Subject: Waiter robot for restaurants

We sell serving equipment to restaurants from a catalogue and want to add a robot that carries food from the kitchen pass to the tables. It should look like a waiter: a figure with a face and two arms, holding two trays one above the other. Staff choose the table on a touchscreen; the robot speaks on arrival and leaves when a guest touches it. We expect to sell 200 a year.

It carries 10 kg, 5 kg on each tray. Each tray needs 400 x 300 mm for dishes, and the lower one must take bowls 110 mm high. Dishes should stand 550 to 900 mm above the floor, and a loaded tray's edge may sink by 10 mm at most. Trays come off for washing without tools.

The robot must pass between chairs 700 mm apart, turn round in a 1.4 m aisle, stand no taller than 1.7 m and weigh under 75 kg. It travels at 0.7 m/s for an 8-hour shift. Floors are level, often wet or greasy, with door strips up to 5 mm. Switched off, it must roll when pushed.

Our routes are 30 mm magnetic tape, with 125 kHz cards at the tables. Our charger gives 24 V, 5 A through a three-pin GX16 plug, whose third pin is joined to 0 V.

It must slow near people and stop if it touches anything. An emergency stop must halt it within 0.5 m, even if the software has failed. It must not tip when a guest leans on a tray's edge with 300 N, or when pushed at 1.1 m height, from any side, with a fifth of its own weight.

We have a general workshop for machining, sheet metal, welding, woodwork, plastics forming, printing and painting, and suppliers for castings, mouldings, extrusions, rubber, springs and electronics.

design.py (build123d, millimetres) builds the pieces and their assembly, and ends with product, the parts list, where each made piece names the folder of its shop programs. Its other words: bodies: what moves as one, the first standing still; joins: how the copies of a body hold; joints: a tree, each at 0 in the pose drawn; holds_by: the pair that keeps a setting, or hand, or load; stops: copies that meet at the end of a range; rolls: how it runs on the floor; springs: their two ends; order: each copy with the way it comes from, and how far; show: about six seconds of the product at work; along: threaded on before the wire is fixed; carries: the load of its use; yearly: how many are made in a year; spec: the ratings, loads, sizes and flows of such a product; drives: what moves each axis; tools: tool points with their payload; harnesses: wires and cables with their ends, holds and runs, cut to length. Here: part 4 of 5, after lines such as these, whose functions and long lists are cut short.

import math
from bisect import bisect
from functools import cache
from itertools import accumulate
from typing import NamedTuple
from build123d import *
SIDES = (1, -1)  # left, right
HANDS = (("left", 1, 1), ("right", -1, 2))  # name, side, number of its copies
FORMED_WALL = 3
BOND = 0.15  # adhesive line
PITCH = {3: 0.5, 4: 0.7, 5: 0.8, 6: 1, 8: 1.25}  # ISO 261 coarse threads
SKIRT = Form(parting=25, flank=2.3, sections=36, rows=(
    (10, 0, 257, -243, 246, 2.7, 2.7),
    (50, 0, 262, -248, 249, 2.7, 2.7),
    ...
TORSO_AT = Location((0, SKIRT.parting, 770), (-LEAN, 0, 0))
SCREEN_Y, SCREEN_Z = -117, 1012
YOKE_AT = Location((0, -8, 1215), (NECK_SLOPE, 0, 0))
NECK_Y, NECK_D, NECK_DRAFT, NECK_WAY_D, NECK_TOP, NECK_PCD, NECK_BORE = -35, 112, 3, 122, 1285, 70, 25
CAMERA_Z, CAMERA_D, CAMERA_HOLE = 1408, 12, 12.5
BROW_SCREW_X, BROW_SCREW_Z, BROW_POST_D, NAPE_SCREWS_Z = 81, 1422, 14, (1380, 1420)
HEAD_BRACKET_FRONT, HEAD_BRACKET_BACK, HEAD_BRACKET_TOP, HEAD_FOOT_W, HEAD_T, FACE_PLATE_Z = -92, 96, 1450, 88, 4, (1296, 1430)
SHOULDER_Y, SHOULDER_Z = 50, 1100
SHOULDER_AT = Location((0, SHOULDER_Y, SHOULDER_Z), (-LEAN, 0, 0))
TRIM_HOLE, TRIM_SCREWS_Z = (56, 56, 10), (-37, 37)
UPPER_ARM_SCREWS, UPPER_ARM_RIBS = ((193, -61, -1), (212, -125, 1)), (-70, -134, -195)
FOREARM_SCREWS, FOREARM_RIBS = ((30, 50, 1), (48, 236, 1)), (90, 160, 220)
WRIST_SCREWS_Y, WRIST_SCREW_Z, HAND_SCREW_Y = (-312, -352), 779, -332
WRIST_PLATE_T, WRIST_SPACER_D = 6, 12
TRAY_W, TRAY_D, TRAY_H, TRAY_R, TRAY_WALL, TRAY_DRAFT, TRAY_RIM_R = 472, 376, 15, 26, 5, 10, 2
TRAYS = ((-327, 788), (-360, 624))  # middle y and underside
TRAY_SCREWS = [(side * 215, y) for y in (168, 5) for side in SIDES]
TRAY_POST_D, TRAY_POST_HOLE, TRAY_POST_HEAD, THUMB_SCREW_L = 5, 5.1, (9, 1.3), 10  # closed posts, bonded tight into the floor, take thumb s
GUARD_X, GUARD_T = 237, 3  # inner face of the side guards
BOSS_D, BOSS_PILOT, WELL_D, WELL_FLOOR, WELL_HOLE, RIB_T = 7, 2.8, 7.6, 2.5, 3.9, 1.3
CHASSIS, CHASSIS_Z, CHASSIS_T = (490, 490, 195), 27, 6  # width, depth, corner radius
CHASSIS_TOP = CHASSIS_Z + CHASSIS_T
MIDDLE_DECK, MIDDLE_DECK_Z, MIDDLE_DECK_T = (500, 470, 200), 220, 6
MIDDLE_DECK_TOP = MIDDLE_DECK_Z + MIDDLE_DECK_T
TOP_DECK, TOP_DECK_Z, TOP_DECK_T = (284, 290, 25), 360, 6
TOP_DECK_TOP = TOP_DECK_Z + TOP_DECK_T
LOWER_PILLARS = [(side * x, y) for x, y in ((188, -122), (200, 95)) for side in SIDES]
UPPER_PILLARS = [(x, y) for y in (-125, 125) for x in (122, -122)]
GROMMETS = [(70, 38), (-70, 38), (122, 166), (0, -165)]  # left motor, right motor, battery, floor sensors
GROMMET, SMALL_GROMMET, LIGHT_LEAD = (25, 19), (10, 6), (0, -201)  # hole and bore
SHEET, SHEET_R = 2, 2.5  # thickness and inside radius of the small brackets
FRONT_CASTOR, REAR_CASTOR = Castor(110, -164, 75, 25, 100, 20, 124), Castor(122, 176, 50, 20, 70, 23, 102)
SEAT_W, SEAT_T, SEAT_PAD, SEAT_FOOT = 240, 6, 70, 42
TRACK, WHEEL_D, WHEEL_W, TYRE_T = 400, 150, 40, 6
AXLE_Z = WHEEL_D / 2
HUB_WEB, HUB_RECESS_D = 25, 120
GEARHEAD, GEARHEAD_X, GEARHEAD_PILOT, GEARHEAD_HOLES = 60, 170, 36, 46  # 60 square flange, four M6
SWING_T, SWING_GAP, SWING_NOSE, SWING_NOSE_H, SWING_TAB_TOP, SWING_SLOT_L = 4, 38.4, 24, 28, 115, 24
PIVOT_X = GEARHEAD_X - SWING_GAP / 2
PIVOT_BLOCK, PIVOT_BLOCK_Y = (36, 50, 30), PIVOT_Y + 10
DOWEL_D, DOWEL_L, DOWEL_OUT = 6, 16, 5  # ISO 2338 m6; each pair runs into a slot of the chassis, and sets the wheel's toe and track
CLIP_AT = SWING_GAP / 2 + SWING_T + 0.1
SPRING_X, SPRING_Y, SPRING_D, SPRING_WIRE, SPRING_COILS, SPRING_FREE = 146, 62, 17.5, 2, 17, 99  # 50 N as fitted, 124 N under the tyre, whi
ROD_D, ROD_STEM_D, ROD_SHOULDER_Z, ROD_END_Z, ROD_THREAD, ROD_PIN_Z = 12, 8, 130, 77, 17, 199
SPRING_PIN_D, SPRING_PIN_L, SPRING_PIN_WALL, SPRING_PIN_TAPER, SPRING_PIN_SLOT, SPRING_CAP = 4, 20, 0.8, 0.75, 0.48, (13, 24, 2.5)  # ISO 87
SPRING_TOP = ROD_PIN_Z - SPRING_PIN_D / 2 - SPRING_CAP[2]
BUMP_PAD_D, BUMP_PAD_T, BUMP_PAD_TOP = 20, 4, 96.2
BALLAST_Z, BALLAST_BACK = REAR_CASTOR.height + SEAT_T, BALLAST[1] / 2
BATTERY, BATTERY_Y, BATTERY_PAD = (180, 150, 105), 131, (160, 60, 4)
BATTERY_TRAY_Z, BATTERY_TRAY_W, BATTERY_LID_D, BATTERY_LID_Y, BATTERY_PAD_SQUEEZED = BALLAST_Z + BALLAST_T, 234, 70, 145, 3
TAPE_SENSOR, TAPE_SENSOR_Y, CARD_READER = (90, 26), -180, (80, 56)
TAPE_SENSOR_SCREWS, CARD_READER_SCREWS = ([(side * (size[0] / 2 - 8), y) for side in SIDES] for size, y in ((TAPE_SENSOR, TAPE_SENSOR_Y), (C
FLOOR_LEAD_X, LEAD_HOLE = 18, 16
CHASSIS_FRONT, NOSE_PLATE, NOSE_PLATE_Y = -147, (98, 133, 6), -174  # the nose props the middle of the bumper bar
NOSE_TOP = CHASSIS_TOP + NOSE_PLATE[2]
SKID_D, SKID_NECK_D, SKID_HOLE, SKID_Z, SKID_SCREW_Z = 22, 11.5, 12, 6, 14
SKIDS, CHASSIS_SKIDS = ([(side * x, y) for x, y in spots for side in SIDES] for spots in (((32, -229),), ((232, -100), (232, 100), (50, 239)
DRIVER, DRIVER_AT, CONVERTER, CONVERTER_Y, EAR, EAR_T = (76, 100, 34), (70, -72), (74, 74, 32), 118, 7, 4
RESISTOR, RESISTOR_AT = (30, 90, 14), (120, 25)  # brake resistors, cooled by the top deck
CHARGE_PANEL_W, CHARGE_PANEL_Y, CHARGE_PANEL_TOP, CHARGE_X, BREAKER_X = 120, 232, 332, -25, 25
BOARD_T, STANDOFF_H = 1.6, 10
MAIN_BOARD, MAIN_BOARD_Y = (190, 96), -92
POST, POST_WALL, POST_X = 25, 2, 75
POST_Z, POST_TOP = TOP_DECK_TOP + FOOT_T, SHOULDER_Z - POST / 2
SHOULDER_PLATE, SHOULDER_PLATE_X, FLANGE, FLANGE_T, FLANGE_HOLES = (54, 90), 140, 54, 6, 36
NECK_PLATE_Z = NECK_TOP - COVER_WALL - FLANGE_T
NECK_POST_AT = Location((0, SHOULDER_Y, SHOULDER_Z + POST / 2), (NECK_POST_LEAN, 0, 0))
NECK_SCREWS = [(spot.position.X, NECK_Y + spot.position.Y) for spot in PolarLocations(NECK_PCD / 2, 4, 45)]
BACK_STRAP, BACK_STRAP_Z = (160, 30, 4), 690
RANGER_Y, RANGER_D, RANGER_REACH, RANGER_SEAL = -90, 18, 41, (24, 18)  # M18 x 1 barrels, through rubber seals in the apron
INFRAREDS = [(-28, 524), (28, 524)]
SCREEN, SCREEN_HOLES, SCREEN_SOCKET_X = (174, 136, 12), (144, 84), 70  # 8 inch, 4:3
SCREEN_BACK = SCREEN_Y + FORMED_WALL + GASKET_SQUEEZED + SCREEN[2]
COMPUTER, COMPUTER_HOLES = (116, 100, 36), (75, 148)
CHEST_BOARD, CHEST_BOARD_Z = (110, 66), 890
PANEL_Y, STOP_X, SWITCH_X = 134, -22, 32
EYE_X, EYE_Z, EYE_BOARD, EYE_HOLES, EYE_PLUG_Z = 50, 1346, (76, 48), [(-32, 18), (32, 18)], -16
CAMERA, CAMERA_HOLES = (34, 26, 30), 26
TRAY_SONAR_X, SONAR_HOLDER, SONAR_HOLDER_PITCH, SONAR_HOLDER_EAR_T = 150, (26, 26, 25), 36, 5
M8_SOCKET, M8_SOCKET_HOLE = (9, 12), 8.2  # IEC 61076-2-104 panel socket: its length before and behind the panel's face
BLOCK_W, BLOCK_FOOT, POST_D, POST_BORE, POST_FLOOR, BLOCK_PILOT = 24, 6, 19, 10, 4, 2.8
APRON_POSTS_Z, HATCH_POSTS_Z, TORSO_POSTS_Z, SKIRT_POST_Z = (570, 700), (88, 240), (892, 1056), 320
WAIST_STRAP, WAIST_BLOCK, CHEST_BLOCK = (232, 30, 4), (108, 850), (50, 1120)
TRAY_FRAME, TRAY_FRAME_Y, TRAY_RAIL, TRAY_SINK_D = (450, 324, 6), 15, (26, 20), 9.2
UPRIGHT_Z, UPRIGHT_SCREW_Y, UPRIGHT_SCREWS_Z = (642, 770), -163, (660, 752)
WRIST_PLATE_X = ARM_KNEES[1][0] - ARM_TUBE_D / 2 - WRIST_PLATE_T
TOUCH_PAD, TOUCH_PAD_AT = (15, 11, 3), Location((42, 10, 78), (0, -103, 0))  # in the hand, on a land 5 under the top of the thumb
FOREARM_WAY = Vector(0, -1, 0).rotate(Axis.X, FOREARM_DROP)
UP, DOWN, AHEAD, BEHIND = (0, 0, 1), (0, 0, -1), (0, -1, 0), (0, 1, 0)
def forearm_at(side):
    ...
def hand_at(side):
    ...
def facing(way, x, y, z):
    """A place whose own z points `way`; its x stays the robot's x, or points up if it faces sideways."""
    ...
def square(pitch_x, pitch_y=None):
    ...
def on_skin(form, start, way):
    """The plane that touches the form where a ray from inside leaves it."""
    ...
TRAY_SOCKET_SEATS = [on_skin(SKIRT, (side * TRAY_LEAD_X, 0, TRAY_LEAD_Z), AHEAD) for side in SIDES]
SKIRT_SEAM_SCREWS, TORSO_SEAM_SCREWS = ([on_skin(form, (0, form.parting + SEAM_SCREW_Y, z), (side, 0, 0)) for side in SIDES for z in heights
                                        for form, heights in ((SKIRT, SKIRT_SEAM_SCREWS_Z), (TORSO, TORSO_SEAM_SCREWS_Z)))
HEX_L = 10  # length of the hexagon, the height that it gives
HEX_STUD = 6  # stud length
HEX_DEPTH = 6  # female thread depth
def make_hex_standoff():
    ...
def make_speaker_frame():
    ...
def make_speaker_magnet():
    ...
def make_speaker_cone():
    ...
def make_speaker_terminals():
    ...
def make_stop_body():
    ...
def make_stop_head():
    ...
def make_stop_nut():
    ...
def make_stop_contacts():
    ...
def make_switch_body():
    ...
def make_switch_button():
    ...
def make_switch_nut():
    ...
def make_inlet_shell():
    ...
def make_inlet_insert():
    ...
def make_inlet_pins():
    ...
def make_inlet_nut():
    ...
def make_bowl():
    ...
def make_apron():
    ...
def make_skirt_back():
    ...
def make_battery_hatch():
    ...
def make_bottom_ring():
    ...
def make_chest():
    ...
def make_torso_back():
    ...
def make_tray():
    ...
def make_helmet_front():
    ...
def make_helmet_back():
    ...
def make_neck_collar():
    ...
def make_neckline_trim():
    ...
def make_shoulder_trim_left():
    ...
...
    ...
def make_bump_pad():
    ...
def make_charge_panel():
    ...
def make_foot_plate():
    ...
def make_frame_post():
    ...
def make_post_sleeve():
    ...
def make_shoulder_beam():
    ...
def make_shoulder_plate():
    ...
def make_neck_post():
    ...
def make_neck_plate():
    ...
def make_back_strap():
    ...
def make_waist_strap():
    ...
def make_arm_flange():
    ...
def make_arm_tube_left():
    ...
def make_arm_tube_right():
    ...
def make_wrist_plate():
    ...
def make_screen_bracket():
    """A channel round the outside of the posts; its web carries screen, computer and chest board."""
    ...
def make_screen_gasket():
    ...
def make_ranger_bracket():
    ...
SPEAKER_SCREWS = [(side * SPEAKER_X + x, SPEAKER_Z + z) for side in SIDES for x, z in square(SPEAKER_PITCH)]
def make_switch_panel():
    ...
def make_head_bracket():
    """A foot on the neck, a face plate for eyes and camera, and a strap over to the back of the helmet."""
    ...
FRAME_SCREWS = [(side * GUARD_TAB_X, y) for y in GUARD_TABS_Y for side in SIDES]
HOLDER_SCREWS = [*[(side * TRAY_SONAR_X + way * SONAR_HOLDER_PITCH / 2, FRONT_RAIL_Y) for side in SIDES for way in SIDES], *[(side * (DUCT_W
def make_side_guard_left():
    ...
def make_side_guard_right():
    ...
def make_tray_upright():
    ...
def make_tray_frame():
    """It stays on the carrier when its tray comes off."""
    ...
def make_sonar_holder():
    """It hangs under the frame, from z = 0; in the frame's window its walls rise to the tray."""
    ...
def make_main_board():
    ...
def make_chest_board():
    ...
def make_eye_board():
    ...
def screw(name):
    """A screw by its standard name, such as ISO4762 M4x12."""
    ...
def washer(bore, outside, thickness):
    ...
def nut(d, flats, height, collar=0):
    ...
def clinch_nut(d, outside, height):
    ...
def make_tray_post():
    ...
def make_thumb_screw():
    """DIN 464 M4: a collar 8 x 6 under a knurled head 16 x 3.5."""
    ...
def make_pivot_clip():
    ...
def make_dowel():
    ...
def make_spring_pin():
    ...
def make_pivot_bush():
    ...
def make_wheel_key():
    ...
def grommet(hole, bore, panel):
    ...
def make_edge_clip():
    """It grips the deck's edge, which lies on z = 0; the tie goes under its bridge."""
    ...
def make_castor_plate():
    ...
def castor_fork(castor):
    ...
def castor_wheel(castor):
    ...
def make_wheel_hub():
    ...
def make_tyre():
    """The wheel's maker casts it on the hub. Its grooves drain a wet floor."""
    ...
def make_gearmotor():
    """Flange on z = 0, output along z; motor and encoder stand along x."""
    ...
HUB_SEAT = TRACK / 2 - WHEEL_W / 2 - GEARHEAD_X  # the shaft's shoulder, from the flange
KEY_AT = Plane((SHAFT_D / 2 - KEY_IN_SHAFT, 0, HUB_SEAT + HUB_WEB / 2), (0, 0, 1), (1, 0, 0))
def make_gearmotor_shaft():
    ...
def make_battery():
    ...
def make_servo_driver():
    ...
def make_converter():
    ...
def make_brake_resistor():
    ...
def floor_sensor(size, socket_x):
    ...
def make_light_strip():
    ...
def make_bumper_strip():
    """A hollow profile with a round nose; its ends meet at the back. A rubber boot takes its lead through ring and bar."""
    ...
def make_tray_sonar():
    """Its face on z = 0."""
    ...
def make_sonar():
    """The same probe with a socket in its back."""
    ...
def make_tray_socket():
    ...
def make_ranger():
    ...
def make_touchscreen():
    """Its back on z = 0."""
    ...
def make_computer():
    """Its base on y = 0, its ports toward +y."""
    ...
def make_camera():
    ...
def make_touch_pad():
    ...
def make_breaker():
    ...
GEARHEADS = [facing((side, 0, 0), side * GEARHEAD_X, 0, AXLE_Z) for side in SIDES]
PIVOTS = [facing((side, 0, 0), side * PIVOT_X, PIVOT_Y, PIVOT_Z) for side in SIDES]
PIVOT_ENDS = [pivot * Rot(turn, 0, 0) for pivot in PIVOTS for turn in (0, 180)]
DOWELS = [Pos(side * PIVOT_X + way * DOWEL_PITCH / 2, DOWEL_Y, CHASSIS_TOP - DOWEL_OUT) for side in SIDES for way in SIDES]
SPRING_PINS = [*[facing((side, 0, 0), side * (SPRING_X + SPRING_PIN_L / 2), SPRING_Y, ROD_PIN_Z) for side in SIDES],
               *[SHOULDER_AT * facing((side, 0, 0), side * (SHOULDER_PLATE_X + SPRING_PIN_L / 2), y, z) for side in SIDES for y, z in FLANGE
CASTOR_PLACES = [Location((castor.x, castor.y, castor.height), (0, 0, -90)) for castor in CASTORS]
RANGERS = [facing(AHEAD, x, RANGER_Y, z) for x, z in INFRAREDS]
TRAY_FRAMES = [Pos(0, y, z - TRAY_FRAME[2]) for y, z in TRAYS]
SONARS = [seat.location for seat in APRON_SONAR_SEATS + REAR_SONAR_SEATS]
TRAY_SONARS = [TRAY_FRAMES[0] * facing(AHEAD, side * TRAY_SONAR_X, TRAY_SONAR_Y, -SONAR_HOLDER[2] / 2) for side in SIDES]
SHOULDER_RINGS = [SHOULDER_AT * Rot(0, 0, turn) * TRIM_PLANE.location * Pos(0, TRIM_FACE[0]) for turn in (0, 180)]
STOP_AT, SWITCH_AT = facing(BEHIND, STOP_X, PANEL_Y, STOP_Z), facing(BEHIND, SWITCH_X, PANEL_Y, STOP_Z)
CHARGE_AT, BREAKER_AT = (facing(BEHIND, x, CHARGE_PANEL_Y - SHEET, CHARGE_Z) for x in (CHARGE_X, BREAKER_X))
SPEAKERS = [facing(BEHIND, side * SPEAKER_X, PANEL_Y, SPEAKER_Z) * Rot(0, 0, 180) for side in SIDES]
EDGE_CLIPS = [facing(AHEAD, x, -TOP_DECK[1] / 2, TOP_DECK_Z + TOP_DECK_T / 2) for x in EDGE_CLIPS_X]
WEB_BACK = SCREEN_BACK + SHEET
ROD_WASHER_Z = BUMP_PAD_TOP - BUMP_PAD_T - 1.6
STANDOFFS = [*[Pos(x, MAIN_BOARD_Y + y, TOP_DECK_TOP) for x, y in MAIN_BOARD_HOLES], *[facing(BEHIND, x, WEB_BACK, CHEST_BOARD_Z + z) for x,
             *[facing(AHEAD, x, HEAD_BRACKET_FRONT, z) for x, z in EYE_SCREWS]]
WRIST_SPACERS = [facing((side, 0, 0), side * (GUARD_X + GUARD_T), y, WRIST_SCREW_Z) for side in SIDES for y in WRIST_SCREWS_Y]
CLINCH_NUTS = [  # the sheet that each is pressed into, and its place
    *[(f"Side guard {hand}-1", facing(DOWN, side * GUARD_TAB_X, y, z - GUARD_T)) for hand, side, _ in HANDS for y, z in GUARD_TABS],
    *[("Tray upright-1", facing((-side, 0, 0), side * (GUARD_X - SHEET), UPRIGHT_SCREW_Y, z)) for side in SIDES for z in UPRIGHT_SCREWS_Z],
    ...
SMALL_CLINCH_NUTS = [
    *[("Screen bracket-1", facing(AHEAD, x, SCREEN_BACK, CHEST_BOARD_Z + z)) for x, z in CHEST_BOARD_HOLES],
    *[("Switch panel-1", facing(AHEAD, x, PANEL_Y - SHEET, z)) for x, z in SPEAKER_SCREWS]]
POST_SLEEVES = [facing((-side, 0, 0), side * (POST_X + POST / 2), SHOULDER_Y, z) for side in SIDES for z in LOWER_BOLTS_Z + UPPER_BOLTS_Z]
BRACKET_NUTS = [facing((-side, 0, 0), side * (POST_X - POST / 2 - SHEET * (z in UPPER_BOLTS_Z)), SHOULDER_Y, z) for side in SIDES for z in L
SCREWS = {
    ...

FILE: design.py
    "Screen screw": ("ISO4762 M4x8", [*[facing(BEHIND, x, WEB_BACK, SCREEN_Z + z) for x, z in square(*SCREEN_HOLES)],
                                      *[facing(BEHIND, x, WEB_BACK + EAR_T, SCREEN_Z + z) for x, z in square(*COMPUTER_HOLES)]]),
    "Speaker screw": ("ISO7045 M3x6", [facing(BEHIND, x, PANEL_Y + 0.8, z) for x, z in SPEAKER_SCREWS]),
    "Block screw": ("ISO4762 M5x12", [Pos(x, y, MIDDLE_DECK_TOP + BLOCK_FOOT) for x, y in SHELL_BLOCK_SCREWS]),
    "Shell screw": ("ISO4762 M4x10", [facing(way, 0, y, z) * Pos(0, 0, POST_FLOOR) for way, y, z in (
        (BEHIND, SHOULDER_Y + POST / 2 + BACK_STRAP[2], BACK_STRAP_Z), *[(AHEAD, RANGER_Y, z) for z in APRON_POSTS_Z],
        (BEHIND, BALLAST_BACK, HATCH_POSTS_Z[0]), (BEHIND, CHARGE_PANEL_Y, HATCH_POSTS_Z[1]), *[(BEHIND, PANEL_Y, z) for z in TORSO_POSTS_Z], (BEHIND, CHARGE_PANEL_Y, SKIRT_POST_Z))]),
    "Seam screw": ("TAPPING 3.5x13", [*[seat.location for seat in SKIRT_SEAM_SCREWS], *[TORSO_AT * seat.location for seat in TORSO_SEAM_SCREWS]]),
    "Chest screw": ("TAPPING 3.5x13", [facing(BEHIND, side * x, y, z) for y, (x, z) in ((SHOULDER_Y - POST / 2, WAIST_BLOCK), (WEB_BACK, CHEST_BLOCK)) for side in SIDES]),
    "Trim screw": ("ISO4762 M3x8", [SHOULDER_AT * facing((side, 0, 0), side * (SHOULDER_PLATE_X + WELL_FLOOR), 0, z) for side in SIDES for z in TRIM_SCREWS_Z]),
    "Shoulder screw": ("ISO4762 M6x12", [SHOULDER_AT * facing((side, 0, 0), side * (SHOULDER_PLATE_X + FLANGE_T), y, z) for side in SIDES for y, z in square(FLANGE_HOLES)]),
    "Arm screw": ("TAPPING 3.5x13", [*[SHOULDER_AT * facing((0, way, 0), side * x, way * WELL_FLOOR, z) for side in SIDES for x, z, way in UPPER_ARM_SCREWS],
                                     *[forearm_at(side) * facing((0, side, 0), x, side * WELL_FLOOR, z) for side in SIDES for x, z, _ in FOREARM_SCREWS]]),
    "Hand screw": ("ISO4762 M4x8", [facing((-side, 0, 0), side * (WRIST_PLATE_X - 3), HAND_SCREW_Y, WRIST_SCREW_Z) for side in SIDES]),
    "Wrist screw": ("ISO7380 M6x20", [facing((-side, 0, 0), side * GUARD_X, y, WRIST_SCREW_Z) for side in SIDES for y in WRIST_SCREWS_Y]),
    "Upright screw": ("ISO7380 M4x8", [facing((side, 0, 0), side * (GUARD_X + GUARD_T), UPRIGHT_SCREW_Y, z) for side in SIDES for z in UPRIGHT_SCREWS_Z]),
    "Frame screw": ("ISO10642 M4x12", [place * Pos(x, y, TRAY_FRAME[2] - 0.1) for place in TRAY_FRAMES for x, y in FRAME_SCREWS]),
    "Holder screw": ("ISO7380 M4x10", [TRAY_FRAMES[0] * facing(DOWN, x, y, -SONAR_HOLDER_EAR_T) for x, y in HOLDER_SCREWS]),
    "Neck screw": ("ISO4762 M5x12", [Pos(x, y, NECK_TOP + HEAD_T) for x, y in NECK_SCREWS]),
    "Camera screw": ("ISO7045 M3x8", [facing(BEHIND, side * CAMERA_HOLES / 2, HEAD_BRACKET_FRONT + HEAD_T, CAMERA_Z) for side in SIDES]),
    "Brow screw": ("TAPPING 3.5x13", [facing(BEHIND, side * BROW_SCREW_X, HEAD_BRACKET_FRONT + HEAD_T, BROW_SCREW_Z) for side in SIDES]),
    "Nape screw": ("ISO4762 M4x10", [facing(BEHIND, 0, HEAD_BRACKET_BACK + POST_FLOOR, z) for z in NAPE_SCREWS_Z]),
}


def placed(part, places):
    return [place * part for place in places]


def screws(name):
    size, places = SCREWS[name]
    return placed(screw(size), places)


if __name__ == "__main__":
    assembly = Compound(children=[
        Pos(0, 0, CHASSIS_Z) * make_chassis(),  # Chassis-1
        Pos(0, 0, CHASSIS_Z) * make_bumper_bar(),  # Bumper bar-1
        Pos(0, 0, MIDDLE_DECK_Z) * make_middle_deck(),  # Middle deck-1
        Pos(0, 0, TOP_DECK_Z) * make_top_deck(),  # Top deck-1
        *placed(make_lower_pillar(), [Pos(x, y, CHASSIS_TOP) for x, y in LOWER_PILLARS]),  # Lower pillar
        *placed(make_upper_pillar(), [Pos(x, y, MIDDLE_DECK_TOP) for x, y in UPPER_PILLARS]),  # Upper pillar
        *placed(grommet(*GROMMET, MIDDLE_DECK_T), [*[Pos(x, y, MIDDLE_DECK_TOP) for x, y in GROMMETS], Pos(*GROMMETS[3], FRONT_CASTOR.height + SEAT_T)]),  # Grommet
        Pos(*LIGHT_LEAD, NOSE_TOP) * grommet(*SMALL_GROMMET, NOSE_PLATE[2]),  # Small grommet-1
        *placed(make_edge_clip(), EDGE_CLIPS),  # Edge clip
        Pos(0, 0, CHASSIS_TOP) * make_front_castor_seat(),  # Front castor seat-1
        *placed(make_castor_plate(), CASTOR_PLACES[:2]),  # Front castor plate
        *placed(castor_fork(FRONT_CASTOR), CASTOR_PLACES[:2]),  # Front castor fork
        *placed(castor_wheel(FRONT_CASTOR), CASTOR_PLACES[:2]),  # Front castor wheel
        Pos(0, 0, CHASSIS_TOP) * make_castor_seat(),  # Castor seat-1
        *placed(make_castor_plate(), CASTOR_PLACES[2:]),  # Castor plate
        *placed(castor_fork(REAR_CASTOR), CASTOR_PLACES[2:]),  # Castor fork
        *placed(castor_wheel(REAR_CASTOR), CASTOR_PLACES[2:]),  # Castor wheel
        *placed(make_pivot_block(), [Pos(side * PIVOT_X, 0, CHASSIS_TOP) for side in SIDES]),  # Pivot block
        *placed(make_dowel(), DOWELS),  # Dowel
        *placed(make_pivot_bush(), [end * Pos(0, 0, PIVOT_BLOCK[0] / 2) for end in PIVOT_ENDS]),  # Pivot bush
        *placed(make_pivot_pin(), PIVOTS),  # Pivot pin
        *placed(make_pivot_clip(), [end * Location((0, 0, CLIP_AT), (0, 0, 180)) for end in PIVOT_ENDS]),  # Pivot clip
        Pos(GEARHEAD_X, 0, AXLE_Z) * make_swing_bracket_left(),  # Swing bracket left-1
        Pos(-GEARHEAD_X, 0, AXLE_Z) * make_swing_bracket_right(),  # Swing bracket right-1
        *placed(make_gearmotor(), GEARHEADS),  # Gearmotor
        *placed(make_gearmotor_shaft(), GEARHEADS),  # Gearmotor shaft
        *placed(make_wheel_key(), [place * KEY_AT.location for place in GEARHEADS]),  # Wheel key
        *placed(make_wheel_hub(), [place * Pos(0, 0, HUB_SEAT) for place in GEARHEADS]),  # Wheel hub
        *placed(make_tyre(), [place * Pos(0, 0, HUB_SEAT + WHEEL_W / 2) for place in GEARHEADS]),  # Tyre
        *placed(washer(6.4, 24, 2), [place * Pos(0, 0, HUB_SEAT + HUB_WEB) for place in GEARHEADS]),  # Wheel washer
        *placed(make_spring(), [Pos(side * SPRING_X, SPRING_Y, SWING_TAB_TOP) for side in SIDES]),  # Spring
        *placed(make_guide_rod(), [Pos(side * SPRING_X, SPRING_Y, ROD_END_Z) for side in SIDES]),  # Guide rod
        *placed(washer(*SPRING_CAP), [Pos(side * SPRING_X, SPRING_Y, SPRING_TOP) for side in SIDES]),  # Spring cap
        *placed(make_spring_pin(), SPRING_PINS),  # Spring pin
        *placed(make_bump_pad(), [Pos(side * SPRING_X, SPRING_Y, BUMP_PAD_TOP - BUMP_PAD_T) for side in SIDES]),  # Bump pad
        *placed(washer(8.4, 16, 1.6), [Pos(side * SPRING_X, SPRING_Y, ROD_WASHER_Z) for side in SIDES]),  # Rod washer
        *placed(nut(8, 13, 6.8, 2.4), [facing(DOWN, side * SPRING_X, SPRING_Y, ROD_WASHER_Z) for side in SIDES]),  # Rod locknut
        Pos(0, 0, BALLAST_Z) * make_ballast(),  # Ballast-1
        Pos(0, 0, BATTERY_TRAY_Z) * make_battery_tray(),  # Battery tray-1
        Pos(0, BATTERY_Y, BATTERY_TRAY_Z + SHEET) * make_battery(),  # Battery-1
        Pos(0, BATTERY_LID_Y, BATTERY_TRAY_Z + SHEET + BATTERY[2] + BATTERY_PAD_SQUEEZED - BATTERY_PAD[2]) * make_battery_pad(),  # Battery pad-1
        Pos(0, 0, BATTERY_TRAY_Z + SHEET) * make_battery_lid(),  # Battery lid-1
        Pos(0, 0, CHASSIS_TOP) * make_sensor_plate(),  # Sensor plate-1
        Pos(0, 0, CHASSIS_TOP) * make_nose_plate(),  # Nose plate-1
        *placed(make_skid(), [Pos(x, y, SKID_Z) for x, y in SKIDS]),  # Skid
        *placed(make_chassis_skid(), [Pos(x, y, SKID_Z) for x, y in CHASSIS_SKIDS]),  # Chassis skid
        Pos(0, TAPE_SENSOR_Y, CHASSIS_TOP) * floor_sensor(TAPE_SENSOR, FLOOR_LEAD_X),  # Tape sensor-1
        Pos(0, 0, CHASSIS_TOP) * floor_sensor(CARD_READER, -FLOOR_LEAD_X),  # Card reader-1
        Pos(0, 0, CHASSIS_Z - FORMED_WALL) * make_light_strip(),  # Light strip-1
        *placed(make_servo_driver(), [Pos(side * DRIVER_AT[0], DRIVER_AT[1], MIDDLE_DECK_TOP) for side in SIDES]),  # Servo driver
        Pos(0, CONVERTER_Y, MIDDLE_DECK_TOP) * make_converter(),  # Converter-1
        *placed(make_brake_resistor(), [Pos(side * RESISTOR_AT[0], RESISTOR_AT[1], TOP_DECK_TOP) for side in SIDES]),  # Brake resistor
        Pos(0, 0, MIDDLE_DECK_TOP) * make_charge_panel(),  # Charge panel-1
        CHARGE_AT * make_inlet_shell(),  # Charge socket-1
        CHARGE_AT * make_inlet_insert(),  # Charge socket insert-1
        CHARGE_AT * make_inlet_pins(),  # Charge socket pins-1
        CHARGE_AT * make_inlet_nut(),  # Charge socket nut-1
        BREAKER_AT * make_breaker(),  # Breaker-1
        BREAKER_AT * Pos(0, 0, SHEET) * nut(12, 15, 2.5),  # Breaker nut-1
        *placed(make_hex_standoff(), STANDOFFS),  # Standoff
        Pos(0, MAIN_BOARD_Y, TOP_DECK_TOP + STANDOFF_H) * make_main_board(),  # Main board-1
        facing(BEHIND, 0, WEB_BACK + STANDOFF_H, CHEST_BOARD_Z) * make_chest_board(),  # Chest board-1
        *placed(make_eye_board(), [facing(AHEAD, side * EYE_X, HEAD_BRACKET_FRONT - STANDOFF_H, EYE_Z) for side in SIDES]),  # Eye board
        Pos(0, SHOULDER_Y, TOP_DECK_TOP) * make_foot_plate(),  # Foot plate-1
        *placed(nut(8, 13, 6.8, 2.4), [facing(DOWN, x, y, TOP_DECK_Z) for x, y in FOOT_SCREWS]),  # Foot locknut
        *placed(make_frame_post(), [Location((side * POST_X, SHOULDER_Y, POST_Z), (0, 0, 90 - 90 * side)) for side in SIDES]),  # Frame post
        Pos(0, SHOULDER_Y, SHOULDER_Z) * make_shoulder_beam(),  # Shoulder beam-1
        *placed(make_shoulder_plate(), [SHOULDER_AT * Pos(side * (SHOULDER_PLATE_X - FLANGE_T / 2), 0, 0) for side in SIDES]),  # Shoulder plate
        NECK_POST_AT * make_neck_post(),  # Neck post-1
        Pos(0, NECK_Y, NECK_PLATE_Z) * make_neck_plate(),  # Neck plate-1
        facing(BEHIND, 0, SHOULDER_Y + POST / 2, BACK_STRAP_Z) * make_back_strap(),  # Back strap-1
        facing(AHEAD, 0, SHOULDER_Y - POST / 2, WAIST_BLOCK[1]) * make_waist_strap(),  # Waist strap-1
        *placed(make_post_sleeve(), POST_SLEEVES),  # Post sleeve
        *placed(nut(5, 8, 4.7, 1.5), BRACKET_NUTS),  # Bracket nut
        Location() * make_ranger_bracket(),  # Ranger bracket-1
        *placed(make_sonar(), SONARS),  # Ultrasonic sensor
        *placed(make_ranger(), RANGERS),  # Infrared sensor
        *placed(grommet(*RANGER_SEAL, FORMED_WALL), [on_skin(SKIRT, (x, 0, z), AHEAD).location for x, z in INFRAREDS]),  # Ranger grommet
        *placed(make_tray_socket(), [seat.location for seat in TRAY_SOCKET_SEATS]),  # Tray socket
        *placed(nut(8, 10, 2.5), [seat.offset(-FORMED_WALL - BOND).location * Rot(180, 0, 0) for seat in TRAY_SOCKET_SEATS]),  # Tray socket nut
        *placed(nut(RANGER_D, 24, 4), [place * Pos(0, 0, -SHEET - 4) for place in RANGERS]),  # Ranger nut
        Pos(0, 0, SCREEN_Z) * make_screen_bracket(),  # Screen bracket-1
        facing(AHEAD, 0, SCREEN_BACK, SCREEN_Z) * make_touchscreen(),  # Touchscreen-1
        facing(AHEAD, 0, SCREEN_BACK - SCREEN[2], SCREEN_Z) * make_screen_gasket(),  # Screen gasket-1
        Pos(0, WEB_BACK, SCREEN_Z) * make_computer(),  # Computer-1
        Location() * make_switch_panel(),  # Switch panel-1
        STOP_AT * make_stop_body(),  # Stop body-1
        STOP_AT * make_stop_head(),  # Stop head-1
        STOP_AT * make_stop_nut(),  # Stop nut-1
        STOP_AT * make_stop_contacts(),  # Stop contacts-1
        SWITCH_AT * make_switch_body(),  # Power switch-1
        SWITCH_AT * make_switch_button(),  # Power button-1
        SWITCH_AT * make_switch_nut(),  # Power switch nut-1
        *placed(make_speaker_frame(), SPEAKERS),  # Speaker
        *placed(make_speaker_magnet(), SPEAKERS),  # Speaker magnet
        *placed(make_speaker_cone(), SPEAKERS),  # Speaker cone
        *placed(make_speaker_terminals(), SPEAKERS),  # Speaker terminals
        *placed(make_arm_flange(), [SHOULDER_AT * Pos(side * (SHOULDER_PLATE_X + FLANGE_T / 2), 0, 0) for side in SIDES]),  # Arm flange
        SHOULDER_AT * make_arm_tube_left(),  # Arm tube left-1
        SHOULDER_AT * make_arm_tube_right(),  # Arm tube right-1
        *placed(make_wrist_plate(), [Pos(side * (WRIST_PLATE_X + WRIST_PLATE_T / 2), HAND_SCREW_Y, WRIST_SCREW_Z) for side in SIDES]),  # Wrist plate
        *placed(washer(6.4, WRIST_SPACER_D, WRIST_PLATE_X - GUARD_X - GUARD_T), WRIST_SPACERS),  # Wrist spacer
        hand_at(1) * TOUCH_PAD_AT * make_touch_pad(),  # Touch sensor-1
        Pos(GUARD_X, 0, 0) * make_side_guard_left(),  # Side guard left-1
        Pos(-GUARD_X, 0, 0) * make_side_guard_right(),  # Side guard right-1
        Pos(0, 0, UPRIGHT_Z[0]) * make_tray_upright(),  # Tray upright-1
        *placed(clinch_nut(4, 7.9, 2), [place for _, place in CLINCH_NUTS]),  # Clinch nut
        *placed(clinch_nut(3, 6.3, 1.5), [place for _, place in SMALL_CLINCH_NUTS]),  # Small clinch nut
        *placed(make_tray_frame(), TRAY_FRAMES),  # Tray frame
        TRAY_FRAMES[0] * make_sonar_holder(),  # Sonar holder-1
        *placed(make_tray_sonar(), TRAY_SONARS),  # Tray sensor
        *placed(make_tray(), [Pos(0, y, z) for y, z in TRAYS]),  # Tray
        *placed(make_tray_post(), [place * Pos(x, y, TRAY_FRAME[2] + BOND) for place in TRAY_FRAMES for x, y in TRAY_SCREWS]),  # Tray post
        *placed(make_thumb_screw(), [place * facing(DOWN, x, y, 0) for place in TRAY_FRAMES for x, y in TRAY_SCREWS]),  # Tray screw
        Location() * make_head_bracket(),  # Head bracket-1
        facing(AHEAD, 0, HEAD_BRACKET_FRONT, CAMERA_Z) * make_camera(),  # Camera-1
        Location() * make_bottom_ring(),  # Bottom ring-1
        Location() * make_bumper_strip(),  # Bumper strip-1
        Location() * make_bowl(),  # Bowl-1
        Location() * make_bowl_block_front(),  # Bowl block front-1
        Location() * make_bowl_block_left(),  # Bowl block left-1
        Location() * make_bowl_block_right(),  # Bowl block right-1
        Location() * make_bowl_lap_left(),  # Bowl lap left-1
        Location() * make_bowl_lap_right(),  # Bowl lap right-1
        Location() * make_hem_strip_left(),  # Hem strip left-1
        Location() * make_hem_strip_right(),  # Hem strip right-1
        Location() * make_skirt_back(),  # Skirt back-1
        Location() * make_skirt_block_left(),  # Skirt block left-1
        Location() * make_skirt_block_right(),  # Skirt block right-1
        Location() * make_skirt_post(),  # Skirt post-1
        Location() * make_skirt_post_lower(),  # Skirt post lower-1
        Location() * make_hatch_ledge_left(),  # Hatch ledge left-1
        Location() * make_hatch_ledge_right(),  # Hatch ledge right-1
        Location() * make_apron(),  # Apron-1
        Location() * make_apron_post_lower(),  # Apron post lower-1
        Location() * make_apron_post_upper(),  # Apron post upper-1
        Location() * make_apron_lap_left(),  # Apron lap left-1
        Location() * make_apron_lap_right(),  # Apron lap right-1
        Location() * make_battery_hatch(),  # Battery hatch-1
        Location() * make_hatch_post_lower(),  # Hatch post lower-1
        Location() * make_hatch_post_upper(),  # Hatch post upper-1
        TORSO_AT * make_chest(),  # Chest-1
        Location() * make_waist_block_left(),  # Waist block left-1
        Location() * make_waist_block_right(),  # Waist block right-1
        Location() * make_chest_block_left(),  # Chest block left-1
        Location() * make_chest_block_right(),  # Chest block right-1
        TORSO_AT * make_chest_lap_left(),  # Chest lap left-1
        TORSO_AT * make_chest_lap_right(),  # Chest lap right-1
        TORSO_AT * make_torso_back(),  # Torso back-1
        Location() * make_back_post_lower(),  # Back post lower-1
        Location() * make_back_post_upper(),  # Back post upper-1
        Location() * make_neck_collar(),  # Neck collar-1
        YOKE_AT * make_neckline_trim(),  # Neckline trim-1
        Location() * make_helmet_front(),  # Helmet front-1
        Location() * make_brow_post_left(),  # Brow post left-1
        Location() * make_brow_post_right(),  # Brow post right-1
        Location() * make_helmet_lap(),  # Helmet lap-1
        Location() * make_helmet_back(),  # Helmet back-1
        Location() * make_nape_post_lower(),  # Nape post lower-1

        Location() * make_nape_post_upper(),  # Nape post upper-1
        Location() * make_visor(),  # Visor-1
        Location() * make_eye_mask(),  # Eye mask-1
        SHOULDER_AT * make_shoulder_trim_left(),  # Shoulder trim left-1
        SHOULDER_AT * make_shoulder_trim_right(),  # Shoulder trim right-1
        *placed(make_shoulder_ring(), SHOULDER_RINGS),  # Shoulder ring
        SHOULDER_AT * make_upper_arm_front_left(),  # Upper arm front left-1
        SHOULDER_AT * make_upper_arm_front_right(),  # Upper arm front right-1
        SHOULDER_AT * make_upper_arm_back_left(),  # Upper arm back left-1
        SHOULDER_AT * make_upper_arm_back_right(),  # Upper arm back right-1
        forearm_at(1) * make_forearm_outer_left(),  # Forearm outer left-1
        forearm_at(-1) * make_forearm_outer_right(),  # Forearm outer right-1
        forearm_at(1) * make_forearm_inner_left(),  # Forearm inner left-1
        forearm_at(-1) * make_forearm_inner_right(),  # Forearm inner right-1
        hand_at(1) * make_hand_left(),  # Hand left-1
        hand_at(-1) * make_hand_right(),  # Hand right-1
        *screws("Ring screw"),  # Ring screw
        *screws("Skid screw"),  # Skid screw
        *screws("Chassis skid screw"),  # Chassis skid screw
        *screws("Nose screw"),  # Nose screw
        *screws("Tape sensor screw"),  # Tape sensor screw
        *screws("Sensor screw"),  # Sensor screw
        *screws("Pivot screw"),  # Pivot screw
        *screws("Castor screw"),  # Castor screw
        *screws("Seat screw"),  # Seat screw
        *screws("Ballast screw"),  # Ballast screw
        *screws("Battery screw"),  # Battery screw
        *screws("Gearhead screw"),  # Gearhead screw
        *screws("Wheel screw"),  # Wheel screw
        *screws("Rod screw"),  # Rod screw
        *screws("Chassis screw"),  # Chassis screw
        *screws("Deck screw"),  # Deck screw
        *screws("Unit screw"),  # Unit screw
        *screws("Panel screw"),  # Panel screw
        *screws("Foot bolt"),  # Foot bolt
        *screws("Board screw"),  # Board screw
        *screws("Bracket bolt"),  # Bracket bolt
        *screws("Screen screw"),  # Screen screw
        *screws("Speaker screw"),  # Speaker screw
        *screws("Block screw"),  # Block screw
        *screws("Shell screw"),  # Shell screw
        *screws("Seam screw"),  # Seam screw
        *screws("Chest screw"),  # Chest screw
        *screws("Trim screw"),  # Trim screw
        *screws("Shoulder screw"),  # Shoulder screw
        *screws("Arm screw"),  # Arm screw
        *screws("Hand screw"),  # Hand screw
        *screws("Wrist screw"),  # Wrist screw
        *screws("Upright screw"),  # Upright screw
        *screws("Frame screw"),  # Frame screw
        *screws("Holder screw"),  # Holder screw
        *screws("Neck screw"),  # Neck screw
        *screws("Camera screw"),  # Camera screw
        *screws("Brow screw"),  # Brow screw
        *screws("Nape screw"),  # Nape screw
    ])


# ---------------------------------------------------------------- pieces, joins and order

WHITE, RED, FRAME_COAT = "#f2efe8 paint", "#a81820 paint", "black paint"


def made(material, finish, *names):
    return {name: {"folder": name.lower().replace(" ", "_"), "material": material, "finish": finish} for name in names}


def pairs(*names):
    return [f"{name} {hand}" for name in names for hand, _, _ in HANDS]


def bought(name, material, finish, grams, *threads):
    return {"bought": name, "material": material, "finish": finish, "grams": grams, **({"threads": list(threads)} if threads else {})}


def thread(d, start, end, at=(0, 0), male=False, pitch=None):
    return {"male": male, "d": d, "pitch": pitch or PITCH[d], "from": [*at, start], "to": [*at, end]}


def copies(name, first, last=None):
    """Names of the copies first to last; with one number, of that many from the first."""
    return [f"{name}-{k}" for k in (range(first, last + 1) if last else range(1, first + 1))]


def put(names, way=UP, travel=60):
    return {"put": [names] if isinstance(names, str) else names, "from": list(way), "travel": travel}


def group(name, first, *steps):
    return {"group": name, "steps": [{"put": [first]}, *steps]}


GEARMOTOR = "brushless servo gearmotor 24 V 60 W 3000 rpm, 30:1 right-angle gearbox, 3 N m, Hall sensors, 1000-line encoder, 600 N radial"
CASTOR = "swivel castor, top plate 60 x 60, 50 x 20 rubber, 40 kg"
LARGE_CASTOR = f"swivel castor, top plate 60 x 60, 75 x 25 rubber, 60 kg, trail {FRONT_CASTOR.trail}"
DRIVE_WHEEL = "drive wheel 150 x 40, grooved polyurethane 75 Shore A cast on aluminium, bore 15 H7 with keyway"
SPEAKER = "full-range loudspeaker 40 x 40 x 18, 4 ohm, 3 W"
STOP = "emergency stop button 22 mm, 40 mm head, twist release, 2 NC"
SWITCH = "panel push button 19 mm, latching, flush, two poles, 5 A"
CHARGE = "GX aviation connector, 16 mm panel socket, 3 pins, 125 V, 7 A"
M8 = "M8 panel socket, 3 pins, IP67, with seal and leads"
BREAKER = "thermal circuit breaker 15 A 32 V dc, push to reset, M12 neck"
BONDED = {"Bowl": ["Bowl block front", *pairs("Bowl block", "Hem strip", "Bowl lap")], "Skirt back": [*pairs("Skirt block", "Hatch ledge"), "Skirt post", "Skirt post lower"],
          "Apron": ["Apron post lower", "Apron post upper", *pairs("Apron lap")], "Battery hatch": ["Hatch post lower", "Hatch post upper"],
          "Chest": pairs("Waist block", "Chest block", "Chest lap"), "Torso back": ["Back post lower", "Back post upper"],
          "Helmet front": [*pairs("Brow post"), "Helmet lap"], "Helmet back": ["Nape post lower", "Nape post upper"]}
STRIPS = [*pairs("Hem strip", "Bowl lap", "Apron lap", "Chest lap", "Hatch ledge"), "Helmet lap"]

PIECES = {
    **made("mild steel S235", FRAME_COAT, "Chassis", "Top deck", "Castor seat", "Ballast", "Foot plate", "Shoulder plate", "Neck post", "Neck plate", "Back strap", "Waist strap", "Arm flange"),
    **made("structural steel S355", FRAME_COAT, "Bumper bar", "Frame post", "Shoulder beam", "Wrist plate", *pairs("Arm tube")),
    **made("mild steel S235", "zinc steel", "Post sleeve", *pairs("Swing bracket")),
    **made("steel DC01", FRAME_COAT, "Battery tray", "Battery lid", "Charge panel"),
    **made("aluminium 5052-H32", FRAME_COAT, "Ranger bracket", "Screen bracket", "Switch panel"),
    **made("free-cutting steel 11SMnPb30", "zinc steel", "Guide rod"),
    **made("stainless steel 303", "stainless steel", "Pivot pin"),
    **made("spring steel", "blackened steel", "Spring"),
    **made("aluminium 6061-T6", "aluminium", "Middle deck", "Lower pillar", "Upper pillar", "Pivot block", "Nose plate", "Tray frame"),
    **made("aluminium 5052-H32", "aluminium", "Sensor plate", "Front castor seat", "Head bracket"),
    **made("aluminium 5052-H32", WHITE, "Tray upright", *pairs("Side guard")),
    **made("rubber NR", "black rubber", "Bump pad"),
    **made("foam", "black foam", "Battery pad", "Screen gasket"),
    **made("FR4", "green", "Main board", "Chest board"),
    **made("FR4", "blue", "Eye board"),
    **made("ABS", WHITE, "Apron", "Chest", "Torso back", "Neck collar", "Helmet front", "Helmet back"),
    **made("ABS", RED, "Bowl", "Skirt back", "Battery hatch"),
    **made("PETG", RED, "Neckline trim"),
    **made("ABS", "#f2efe8 plastic", "Tray"),
    **made("ABS", "black plastic", "Bottom ring", "Eye mask"),
    **made("ABS", "grey plastic", *[block for blocks in BONDED.values() for block in blocks if block not in STRIPS]),
    **made("PETG", "grey plastic", *STRIPS),
    **made("PETG", "white plastic", "Sonar holder"),
    **made("PA12", WHITE, *pairs("Upper arm front", "Upper arm back", "Forearm outer", "Forearm inner", "Hand")),
    **made("PA12", RED, *pairs("Shoulder trim")),
    **made("PA12", "grey plastic", "Skid", "Chassis skid"),
    **made("acrylic", "#cfd8f4 plastic", "Shoulder ring"),
    **made("acrylic", "#08090d clear", "Visor"),
    **{name: {"bought": size} for name, (size, _) in SCREWS.items()},
    "Tray screw": bought("knurled thumb screw DIN 464 M4 x 10, A2, with locking patch", "stainless steel 304", "stainless steel", 8, thread(4, 0, -THUMB_SCREW_L, male=True)),
    "Tray post": bought("binding post M4, barrel 5 x 5, plain closed head 9, A2", "stainless steel 304", "stainless steel", 1, thread(4, 0, TRAY_WALL)),
    "Bracket nut": {"bought": "ISO7040 M5"},
    "Foot locknut": {"bought": "ISO7040 M8"},
    "Rod locknut": {"bought": "ISO7040 M8"},
    "Rod washer": {"bought": "ISO7089 M8"},
    "Spring cap": {"bought": "ISO7089 M12"},
    "Dowel": {"bought": f"ISO2338 {DOWEL_D}x{DOWEL_L}"},
    "Spring pin": bought("slotted spring pin ISO 8752 4 x 20, heavy duty, 11.24 kN", "spring steel", "blackened steel", 1.2),
    "Pivot clip": {"bought": "DIN6799 8"},
    "Clinch nut": {"bought": "CLINCH M4"},
    "Small clinch nut": {"bought": "CLINCH M3"},
    "Wheel washer": bought("shaft end washer 6.4 x 24 x 2", "zinc steel", "zinc steel", 6.6),
    "Wrist spacer": bought("steel spacer 6.4 x 12 x 10", "zinc steel", "zinc steel", 6.4),
    "Wheel key": bought("parallel key DIN6885 A 5 x 5 x 20, steel C45", "steel C45", "bright steel", 3.7),
    "Pivot bush": bought("flanged plain bush 10 x 12 x 10, flange 18, plastic", "filled pa6 with solid lubricant", "dark grey plastic", 0.7),
    "Grommet": {**bought("open cable grommet, hole 25, bore 19, groove 6", "rubber", "black rubber", 3.5), "flexible": True},
    "Small grommet": {**bought("open cable grommet, hole 10, bore 6, groove 6", "rubber", "black rubber", 1), "flexible": True},
    "Ranger grommet": {**bought("open grommet, hole 24, bore 18, groove 3", "rubber", "black rubber", 2.3), "flexible": True},
    "Edge clip": bought("edge clip cable tie mount for panels of 3 to 6", "pa6", "black plastic", 1.5),
    "Standoff": bought("male-female hexagon standoff M3 x 10 + 6, 5.5 across flats, brass", "brass", "brass", 2.2, thread(3, -0.75, -HEX_STUD, male=True), thread(3, HEX_L, HEX_L - HEX_DEPTH)),
    "Castor plate": bought(CASTOR, "zinc steel", "zinc steel", 86),
    "Castor fork": bought(CASTOR, "zinc steel", "zinc steel", 93),
    "Castor wheel": bought(CASTOR, "rubber", "grey", 33),
    "Front castor plate": bought(LARGE_CASTOR, "zinc steel", "zinc steel", 86),
    "Front castor fork": bought(LARGE_CASTOR, "zinc steel", "zinc steel", 115),
    "Front castor wheel": bought(LARGE_CASTOR, "rubber", "grey", 100),
    "Wheel hub": bought(DRIVE_WHEEL, "aluminium", "aluminium", 1140),
    "Tyre": bought(DRIVE_WHEEL, "polyurethane rubber", "dark grey rubber", 110),
    "Gearmotor": bought(GEARMOTOR, "aluminium and steel", "dark grey paint", 1900, *[thread(6, 0, -12, at) for at in square(GEARHEAD_HOLES)]),
    "Gearmotor shaft": bought(GEARMOTOR, "steel C45", "steel", 130, thread(6, HUB_SEAT + HUB_WEB - 0.5, HUB_SEAT + HUB_WEB - 14.5)),
    "Servo driver": bought("brushless servo driver 24 V, 5 A rated, 10 A peak, CAN", "aluminium", "blue paint", 280),
    "Battery": bought("LiFePO4 battery pack 24 V 20 Ah with BMS protection and thermistor, common port", "lithium cells in a plastic case", "blue plastic", 4800),
    "Converter": bought("dc-dc converter 24 V to 12 V 5 A, potted", "aluminium", "aluminium", 280),
    "Brake resistor": bought("aluminium-cased brake resistor 6.8 ohm, rated 60 W, with leads", "aluminium", "aluminium", 80),
    "Tape sensor": bought("magnetic guide tape sensor, 16 Hall points 5 apart, 24 V 1 W, CAN", "ABS", "black plastic", 90, *[thread(4, 0, -8, (x, 0)) for x, _ in TAPE_SENSOR_SCREWS]),
    "Card reader": bought("RFID floor card reader 125 kHz, 24 V 1 W, CAN", "ABS", "black plastic", 70, *[thread(4, 0, -8, (x, 0)) for x, _ in CARD_READER_SCREWS]),
    "Light strip": bought("blue LED strip in silicone, self-adhesive, 24 V 2 W, 200 long", "plastic", "#4a5cff plastic", 10),
    "Bumper strip": bought("safety edge 16 x 24, hollow, self-adhesive, switches within 3 mm to under 500 ohm, 14 mm overtravel, 8k2 end resistor, with lead", "rubber EPDM", "black rubber", 380),
    "Ultrasonic sensor": bought("sealed ultrasonic ranging sensor, 60 degree cone, 0.05 to 2 m, 24 V 0.3 W, trigger and echo on one wire", "ABS", "black plastic", 12),
    "Tray sensor": bought("potted ultrasonic ranging sensor IP67, 60 degree cone, 0.05 to 2 m, 24 V 0.3 W, PUR cable with moulded M8 plug", "ABS", "black plastic", 14),
    "Tray socket": bought(M8, "brass, nickel plated", "nickel", 6, thread(8, 0, -M8_SOCKET[1], male=True, pitch=0.5)),
    "Tray socket nut": bought(M8, "brass, nickel plated", "nickel", 0.8, thread(8, 0, 2.5, pitch=0.5)),
    "Infrared sensor": bought("infrared proximity sensor M18 x 1, 0.03 to 0.8 m, 24 V 0.5 W, NPN", "nickel brass", "black plastic", 35, thread(RANGER_D, 0, -20, male=True, pitch=1)),
    "Ranger nut": bought("sensor nut M18 x 1", "nickel brass", "nickel", 8, thread(RANGER_D, 0, 4, pitch=1)),
    "Touchscreen": bought("8 inch touchscreen display 1024 x 768, USB-C, 5 V 4 W", "glass and steel", "#a8e6fa plastic", 420, *[thread(4, 0, 7, at) for at in square(*SCREEN_HOLES)]),
    "Computer": bought("fanless industrial computer with Wi-Fi, 12 V 12 W", "aluminium", "dark grey paint", 520),
    "Camera": bought("USB camera module with microphone, 5 V 1 W", "ABS", "black plastic", 30, *[thread(3, 0, 6, (side * CAMERA_HOLES / 2, 0)) for side in SIDES]),
    "Touch sensor": bought("capacitive touch sensor module with electrode, 5 V, self-adhesive", "FR4", "red plastic", 1),
    "Speaker": bought(SPEAKER, "zinc steel", "zinc steel", 27),
    "Speaker magnet": bought(SPEAKER, "hard ferrite", "black ferrite", 16),
    "Speaker cone": {**bought(SPEAKER, "paper", "black paper", 0.8), "flexible": True},
    "Speaker terminals": bought(SPEAKER, "tinned brass on fibre board", "tin", 0.4),
    "Stop body": bought(STOP, "pa6", "yellow plastic", 14, thread(22, -13, -0.5, male=True, pitch=1.5)),
    "Stop head": bought(STOP, "pa6", "red plastic", 14),
    "Stop nut": bought(STOP, "pa6", "grey plastic", 4, thread(22, -8, -2, pitch=1.5)),
    "Stop contacts": bought(STOP, "pa6", "grey plastic", 28),
    "Power switch": bought(SWITCH, "stainless steel 304", "stainless steel", 22, thread(19, 0, -16, male=True, pitch=1)),
    "Power button": bought(SWITCH, "stainless steel 304", "stainless steel", 3.6),
    "Power switch nut": bought(SWITCH, "nickel brass", "nickel", 4.2, thread(19, -2, -5, pitch=1)),
    "Charge socket": bought(CHARGE, "zinc alloy, nickel plated", "nickel", 9.6, thread(16, 0, 11.5, male=True, pitch=1)),
    "Charge socket insert": bought(CHARGE, "phenolic", "black plastic", 1.2),
    "Charge socket pins": bought(CHARGE, "brass, silver plated", "brass", 0.9),
    "Charge socket nut": bought(CHARGE, "brass, nickel plated", "nickel", 1.4, thread(16, 2, 4, pitch=1)),
    "Breaker": bought(BREAKER, "bakelite", "black plastic", 22, thread(12, 0, 10, male=True, pitch=1)),
    "Breaker nut": bought(BREAKER, "brass, nickel plated", "nickel", 1.7, thread(12, 0, 2.5, pitch=1)),
}

JOINS = [
    *[[f"{block}-1", f"{shell}-1", "glue"] for shell, blocks in BONDED.items() for block in blocks],  # methacrylate adhesive
    *[[a, b, "glue"] for a, b in (("Visor-1", "Helmet front-1"), ("Eye mask-1", "Visor-1"), ("Neckline trim-1", "Neck collar-1"), ("Light strip-1", "Bottom ring-1"), ("Battery pad-1", "Battery lid-1"),
                                  ("Touch sensor-1", "Hand left-1"), ("Screen gasket-1", "Touchscreen-1"), ("Bumper strip-1", "Bottom ring-1"))],
    *[[f"Shoulder ring-{n}", f"Shoulder trim {hand}-1", "glue"] for hand, _, n in HANDS],
    *[[sonar, seat, "glue"] for sonar, seat in zip(copies("Ultrasonic sensor", 6) + copies("Tray sensor", 2), ["Apron-1"] * 4 + ["Skirt back-1"] * 2 + ["Sonar holder-1"] * 2)],  # bedded in polyurethane sealant
    *[[f"Tray post-{k + 1}", f"Tray-{k // 4 + 1}", "glue"] for k in range(8)],  # food-grade epoxy, which seals the hole
    *[[f"Frame post-{n}", other, "weld"] for n in (1, 2) for other in ("Foot plate-1", "Shoulder beam-1", "Back strap-1", "Waist strap-1")],  # MIG fillets, in a fixture
    *[[a, b, "weld"] for a, b in (("Bumper bar-1", "Chassis-1"), ("Shoulder plate-1", "Shoulder beam-1"), ("Shoulder plate-2", "Shoulder beam-1"), ("Neck post-1", "Shoulder beam-1"), ("Neck plate-1", "Neck post-1"))],
    *[[f"{plate}-{n}", f"Arm tube {hand}-1", "weld"] for hand, _, n in HANDS for plate in ("Arm flange", "Wrist plate")],
    *[["Charge socket insert-1", other, "press"] for other in ("Charge socket-1", "Charge socket pins-1")],
    *[[clip, "Top deck-1", "clamp"] for clip in copies("Edge clip", 4)],
    *[[f"{name}-{n}", f"Guide rod-{n}", "press"] for name in ("Bump pad", "Spring pin") for n in (1, 2)],
    *[[f"Spring pin-{k + 3}", f"{plate}-{k // 2 + 1}", "press"] for k in range(4) for plate in ("Shoulder plate", "Arm flange")],  # spring pins come oversize; drawn as fitted
    *[[f"Dowel-{k + 1}", f"Pivot block-{k // 2 + 1}", "press"] for k in range(4)],
    *[[f"Pivot bush-{k + 1}", f"Pivot block-{k // 2 + 1}", "press"] for k in range(4)],  # the bushes come oversize for an H7 bore; drawn as fitted
    # The sheet flows into each nut's knurl and undercut; the shanks are drawn plain, size on size
    *[[f"{name}-{n}", sheet, "press"] for name, nuts in (("Clinch nut", CLINCH_NUTS), ("Small clinch nut", SMALL_CLINCH_NUTS)) for n, (sheet, _) in enumerate(nuts, 1)],
]


def castor_copy(part, n):
    """Castors 1 and 2 are the front pair."""
    return f"Front castor {part}-{n}" if n <= 2 else f"Castor {part}-{n - 2}"


def castor_steps(numbers):
    for n in numbers:
        yield put([castor_copy(part, n) for part in ("plate", "fork", "wheel")], DOWN, 100)
        yield put(copies("Castor screw", 4 * n - 3, 4 * n), DOWN, 100)


def drive_steps(hand, side, n):
    out, inward = (side, 0, 0), (-side, 0, 0)
    return [
        group(f"{hand} pivot", f"Pivot block-{n}", put(f"Pivot bush-{2 * n - 1}", out), put(f"Pivot bush-{2 * n}", inward), put(copies("Dowel", 2 * n - 1, 2 * n), DOWN)),
        group(f"{hand} rod", f"Guide rod-{n}", put(f"Spring pin-{n}", out)),
        group(f"{hand} drive", f"Swing bracket {hand}-1", put(f"Spring-{n}"), put(f"Spring cap-{n}"), put(f"@{hand} rod", UP, 160),
              put(f"Bump pad-{n}", DOWN), put(f"Rod washer-{n}", DOWN), put(f"Rod locknut-{n}", DOWN),
              put([f"Gearmotor-{n}", f"Gearmotor shaft-{n}"], inward, 120), put(copies("Gearhead screw", 4 * n - 3, 4 * n), out), put(f"Wheel key-{n}", UP, 160),
              put([f"Wheel hub-{n}", f"Tyre-{n}"], out), put(f"Wheel washer-{n}", out), put(f"Wheel screw-{n}", out),
              put(f"@{hand} pivot", DOWN, 100), put(f"Pivot pin-{n}", out, 150), put(copies("Pivot clip", 2 * n - 1, 2 * n), UP, 200)),
        put(f"@{hand} drive", out, 220)]


def shell_steps(shell, inward, *more):
    return group(shell.lower(), f"{shell}-1", put([f"{block}-1" for block in BONDED[shell]], inward, 320), *more)


def square_on(name, places, first, last):
    """Each of these copies goes in along its own axis."""
    return [put(f"{name}-{n}", Plane(places[n - 1]).z_dir, 250) for n in range(first, last + 1)]


def arm_steps(hand, side, n):
    out, inward = (side, 0, 0), (-side, 0, 0)
    return [
        put(f"Shoulder trim {hand}-1", out, 150), put(copies("Trim screw", 2 * n - 1, 2 * n), out, 150), put(f"Shoulder ring-{n}", out, 150),
        group(f"{hand} arm tube", f"Arm tube {hand}-1", put(f"Arm flange-{n}", inward), put(f"Wrist plate-{n}", inward, 140)),
        put(f"@{hand} arm tube", out, 150), put(copies("Spring pin", 2 * n + 1, 2 * n + 2), out, 160), put(copies("Shoulder screw", 4 * n - 3, 4 * n), out, 160)]


def sleeve_steps(hand, side, n):
    out, back = (side, 0, 0), Plane(SHOULDER_AT).y_dir
    from_inside = lambda names: {"put": names, "path": [[-side * 60, 0, 0], [0, -500, 0]]}
    return [
        from_inside([f"Forearm inner {hand}-1"]), put("@sensing hand" if side > 0 else "Hand right-1", FOREARM_WAY, 200), from_inside([f"Hand screw-{n}"]),
        put(f"Forearm outer {hand}-1", out), from_inside(copies("Arm screw", 2 * n + 3, 2 * n + 4)),
        put(f"Upper arm front {hand}-1", -back, 420), put(f"Upper arm back {hand}-1", back, 280), put(f"Arm screw-{2 * n - 1}", -back, 420), put(f"Arm screw-{2 * n}", back, 280),
        from_inside(copies("Wrist spacer", 2 * n - 1, 2 * n))]


LEFT, RIGHT, TORSO_BACKWARD = (1, 0, 0), (-1, 0, 0), Plane(TORSO_AT).y_dir
ORDER = [
    {"put": ["Chassis-1"]}, put("Bumper bar-1", AHEAD, 150),
    group("card reader", "Sensor plate-1", put("Card reader-1", DOWN), put(copies("Sensor screw", 2))), put("@card reader"), put(copies("Sensor screw", 3, 6)),
    group("nose", "Nose plate-1", put("Small grommet-1"), put("Tape sensor-1", DOWN), put(copies("Tape sensor screw", 2))), put("@nose"), put(copies("Nose screw", 4)),
    group("front castors", "Front castor seat-1", put("Grommet-5"), *castor_steps((1, 2))), put("@front castors", UP, 150),
    group("rear castors", "Castor seat-1", put("Ballast-1"), put(copies("Ballast screw", 2), DOWN), *castor_steps((3, 4))), put("@rear castors", UP, 150),
    put(copies("Seat screw", 8), UP, 100),
    put(copies("Lower pillar", 4), UP, 200), put(copies("Chassis screw", 4), DOWN),
    put("Battery tray-1", UP, 150), put("Battery-1", UP, 150),
    group("battery lid", "Battery lid-1", put("Battery pad-1", DOWN, 120)), put("@battery lid", UP, 150), put(copies("Battery screw", 4), UP, 150),
    group("middle deck", "Middle deck-1", put(copies("Grommet", 4)), put(copies("Upper pillar", 4)), put(copies("Deck screw", 4), DOWN)),
    put("@middle deck"), put(copies("Deck screw", 5, 8), UP, 160),
    *[step for hand in HANDS for step in drive_steps(*hand)], put(copies("Pivot screw", 4), DOWN), put(copies("Rod screw", 2), UP, 160),
    put("Bottom ring-1", DOWN), put(copies("Ring screw", 5) + copies("Skid", 2) + copies("Chassis skid", 6), DOWN),
    put(copies("Skid screw", 2) + copies("Chassis skid screw", 6), DOWN), put(["Light strip-1", "Bumper strip-1"], DOWN),
    group("charge panel", "Charge panel-1", put(copies("Clinch nut", 19, 20), AHEAD),
          put(["Charge socket-1", "Charge socket insert-1", "Charge socket pins-1", "Breaker-1"], AHEAD), put(["Charge socket nut-1", "Breaker nut-1"], BEHIND)),
    put("@charge panel", UP, 160), put([*copies("Servo driver", 2), "Converter-1"], UP, 160), put(copies("Unit screw", 10) + copies("Panel screw", 2), UP, 160),
    group("frame", "Foot plate-1", put(copies("Frame post", 2)), put("Shoulder beam-1"), put("Shoulder plate-1", LEFT), put("Shoulder plate-2", RIGHT),
          put("Back strap-1", BEHIND, 100), put("Waist strap-1", AHEAD, 100), put("Neck post-1"), put("Neck plate-1")),
    group("top deck", "Top deck-1", put("@frame"), put(copies("Foot bolt", 4), UP, 950), put(copies("Foot locknut", 4), DOWN), put(copies("Edge clip", 4), AHEAD),
          put(copies("Brake resistor", 2)), put(copies("Unit screw", 11, 14))),
    put("@top deck"), put(copies("Deck screw", 9, 12), UP, 950), put(copies("Post sleeve", 4), LEFT, 220), put(copies("Post sleeve", 5, 8), RIGHT, 220),
    put(copies("Standoff", 6), UP, 100), put("Main board-1", UP, 100), put(copies("Board screw", 6), UP, 100),
    group("rangers", "Ranger bracket-1", put(copies("Clinch nut", 17, 18), BEHIND, 170),
          put(copies("Infrared sensor", 2), AHEAD), put(copies("Ranger nut", 2), BEHIND, 170)),
    put("@rangers", AHEAD, 350),
    group("screen", "Screen bracket-1", put(copies("Clinch nut", 13, 16) + copies("Small clinch nut", 4), AHEAD), put(copies("Standoff", 7, 10), BEHIND, 180), put("Touchscreen-1", AHEAD),
          put("Screen gasket-1", AHEAD), put(["Computer-1", "Chest board-1"], BEHIND, 180), put(copies("Screen screw", 8) + copies("Board screw", 7, 10), BEHIND, 180)),
    put("@screen", AHEAD, 350),
    group("switch panel", "Switch panel-1", put(copies("Clinch nut", 21, 22) + copies("Small clinch nut", 5, 12), AHEAD, 110),
          put(["Stop body-1", "Stop head-1"], BEHIND), put("Stop nut-1", AHEAD, 110), put("Stop contacts-1", AHEAD, 110),
          put(["Power switch-1", "Power button-1"], BEHIND), put("Power switch nut-1", AHEAD, 110),
          put([name for part in ("", " magnet", " cone", " terminals") for name in copies("Speaker" + part, 2)], BEHIND), put(copies("Speaker screw", 8), BEHIND)),
    put("@switch panel", BEHIND, 250),
    put(copies("Bracket bolt", 4), LEFT, 220), put(copies("Bracket bolt", 5, 8), RIGHT, 220),
    *[{"put": copies("Bracket nut", 4 * n - 3, 4 * n), "path": [[-side * 22, 0, 0], [0, 0, -170], [0, 250, 0]]} for _, side, n in HANDS],
    shell_steps("Bowl", BEHIND), put("@bowl", AHEAD, 320), put(copies("Block screw", 2), UP, 100),
    shell_steps("Apron", BEHIND, put(copies("Ranger grommet", 2) + copies("Tray socket", 2), AHEAD, 150), put(copies("Tray socket nut", 2), BEHIND, 150),
                *square_on("Ultrasonic sensor", SONARS, 1, 4)),
    put("@apron", AHEAD, 320), put(copies("Shell screw", 2, 3), AHEAD, 200),
    shell_steps("Chest", TORSO_BACKWARD), {"put": ["@chest"], "path": [[0, -55, 0], [0, -30, 160], [0, -320, 0]]}, put(copies("Chest screw", 4), BEHIND, 380),
    *[step for hand in HANDS for step in arm_steps(*hand)],
    group("collar", "Neck collar-1", {"put": ["Neckline trim-1"], "path": [list(Plane(YOKE_AT).z_dir * 4), [0, 0, 160]]}), put("@collar", UP, 200),
    group("eyes", "Head bracket-1", put(copies("Standoff", 11, 14), AHEAD), put([*copies("Eye board", 2), "Camera-1"], AHEAD), put(copies("Board screw", 11, 14), AHEAD),
          put(copies("Camera screw", 2), BEHIND)),
    put("@eyes"), put(copies("Neck screw", 4), UP, 200),
    group("face", "Helmet front-1", put("Visor-1", BEHIND, 130), put("Eye mask-1", BEHIND, 130), put([f"{block}-1" for block in BONDED["Helmet front"]], BEHIND, 130)),
    put("@face", AHEAD, 350), put(copies("Brow screw", 2), BEHIND, 380),
    shell_steps("Helmet back", AHEAD), put("@helmet back", Plane(YOKE_AT).y_dir, 320), put(copies("Nape screw", 2), BEHIND, 200),
    group("sensing hand", "Hand left-1", {"put": ["Touch sensor-1"], "path": [[0, 0, -18], [16, 16, 0], [80, 0, 0]]}),
    *[step for hand in HANDS for step in sleeve_steps(*hand)],
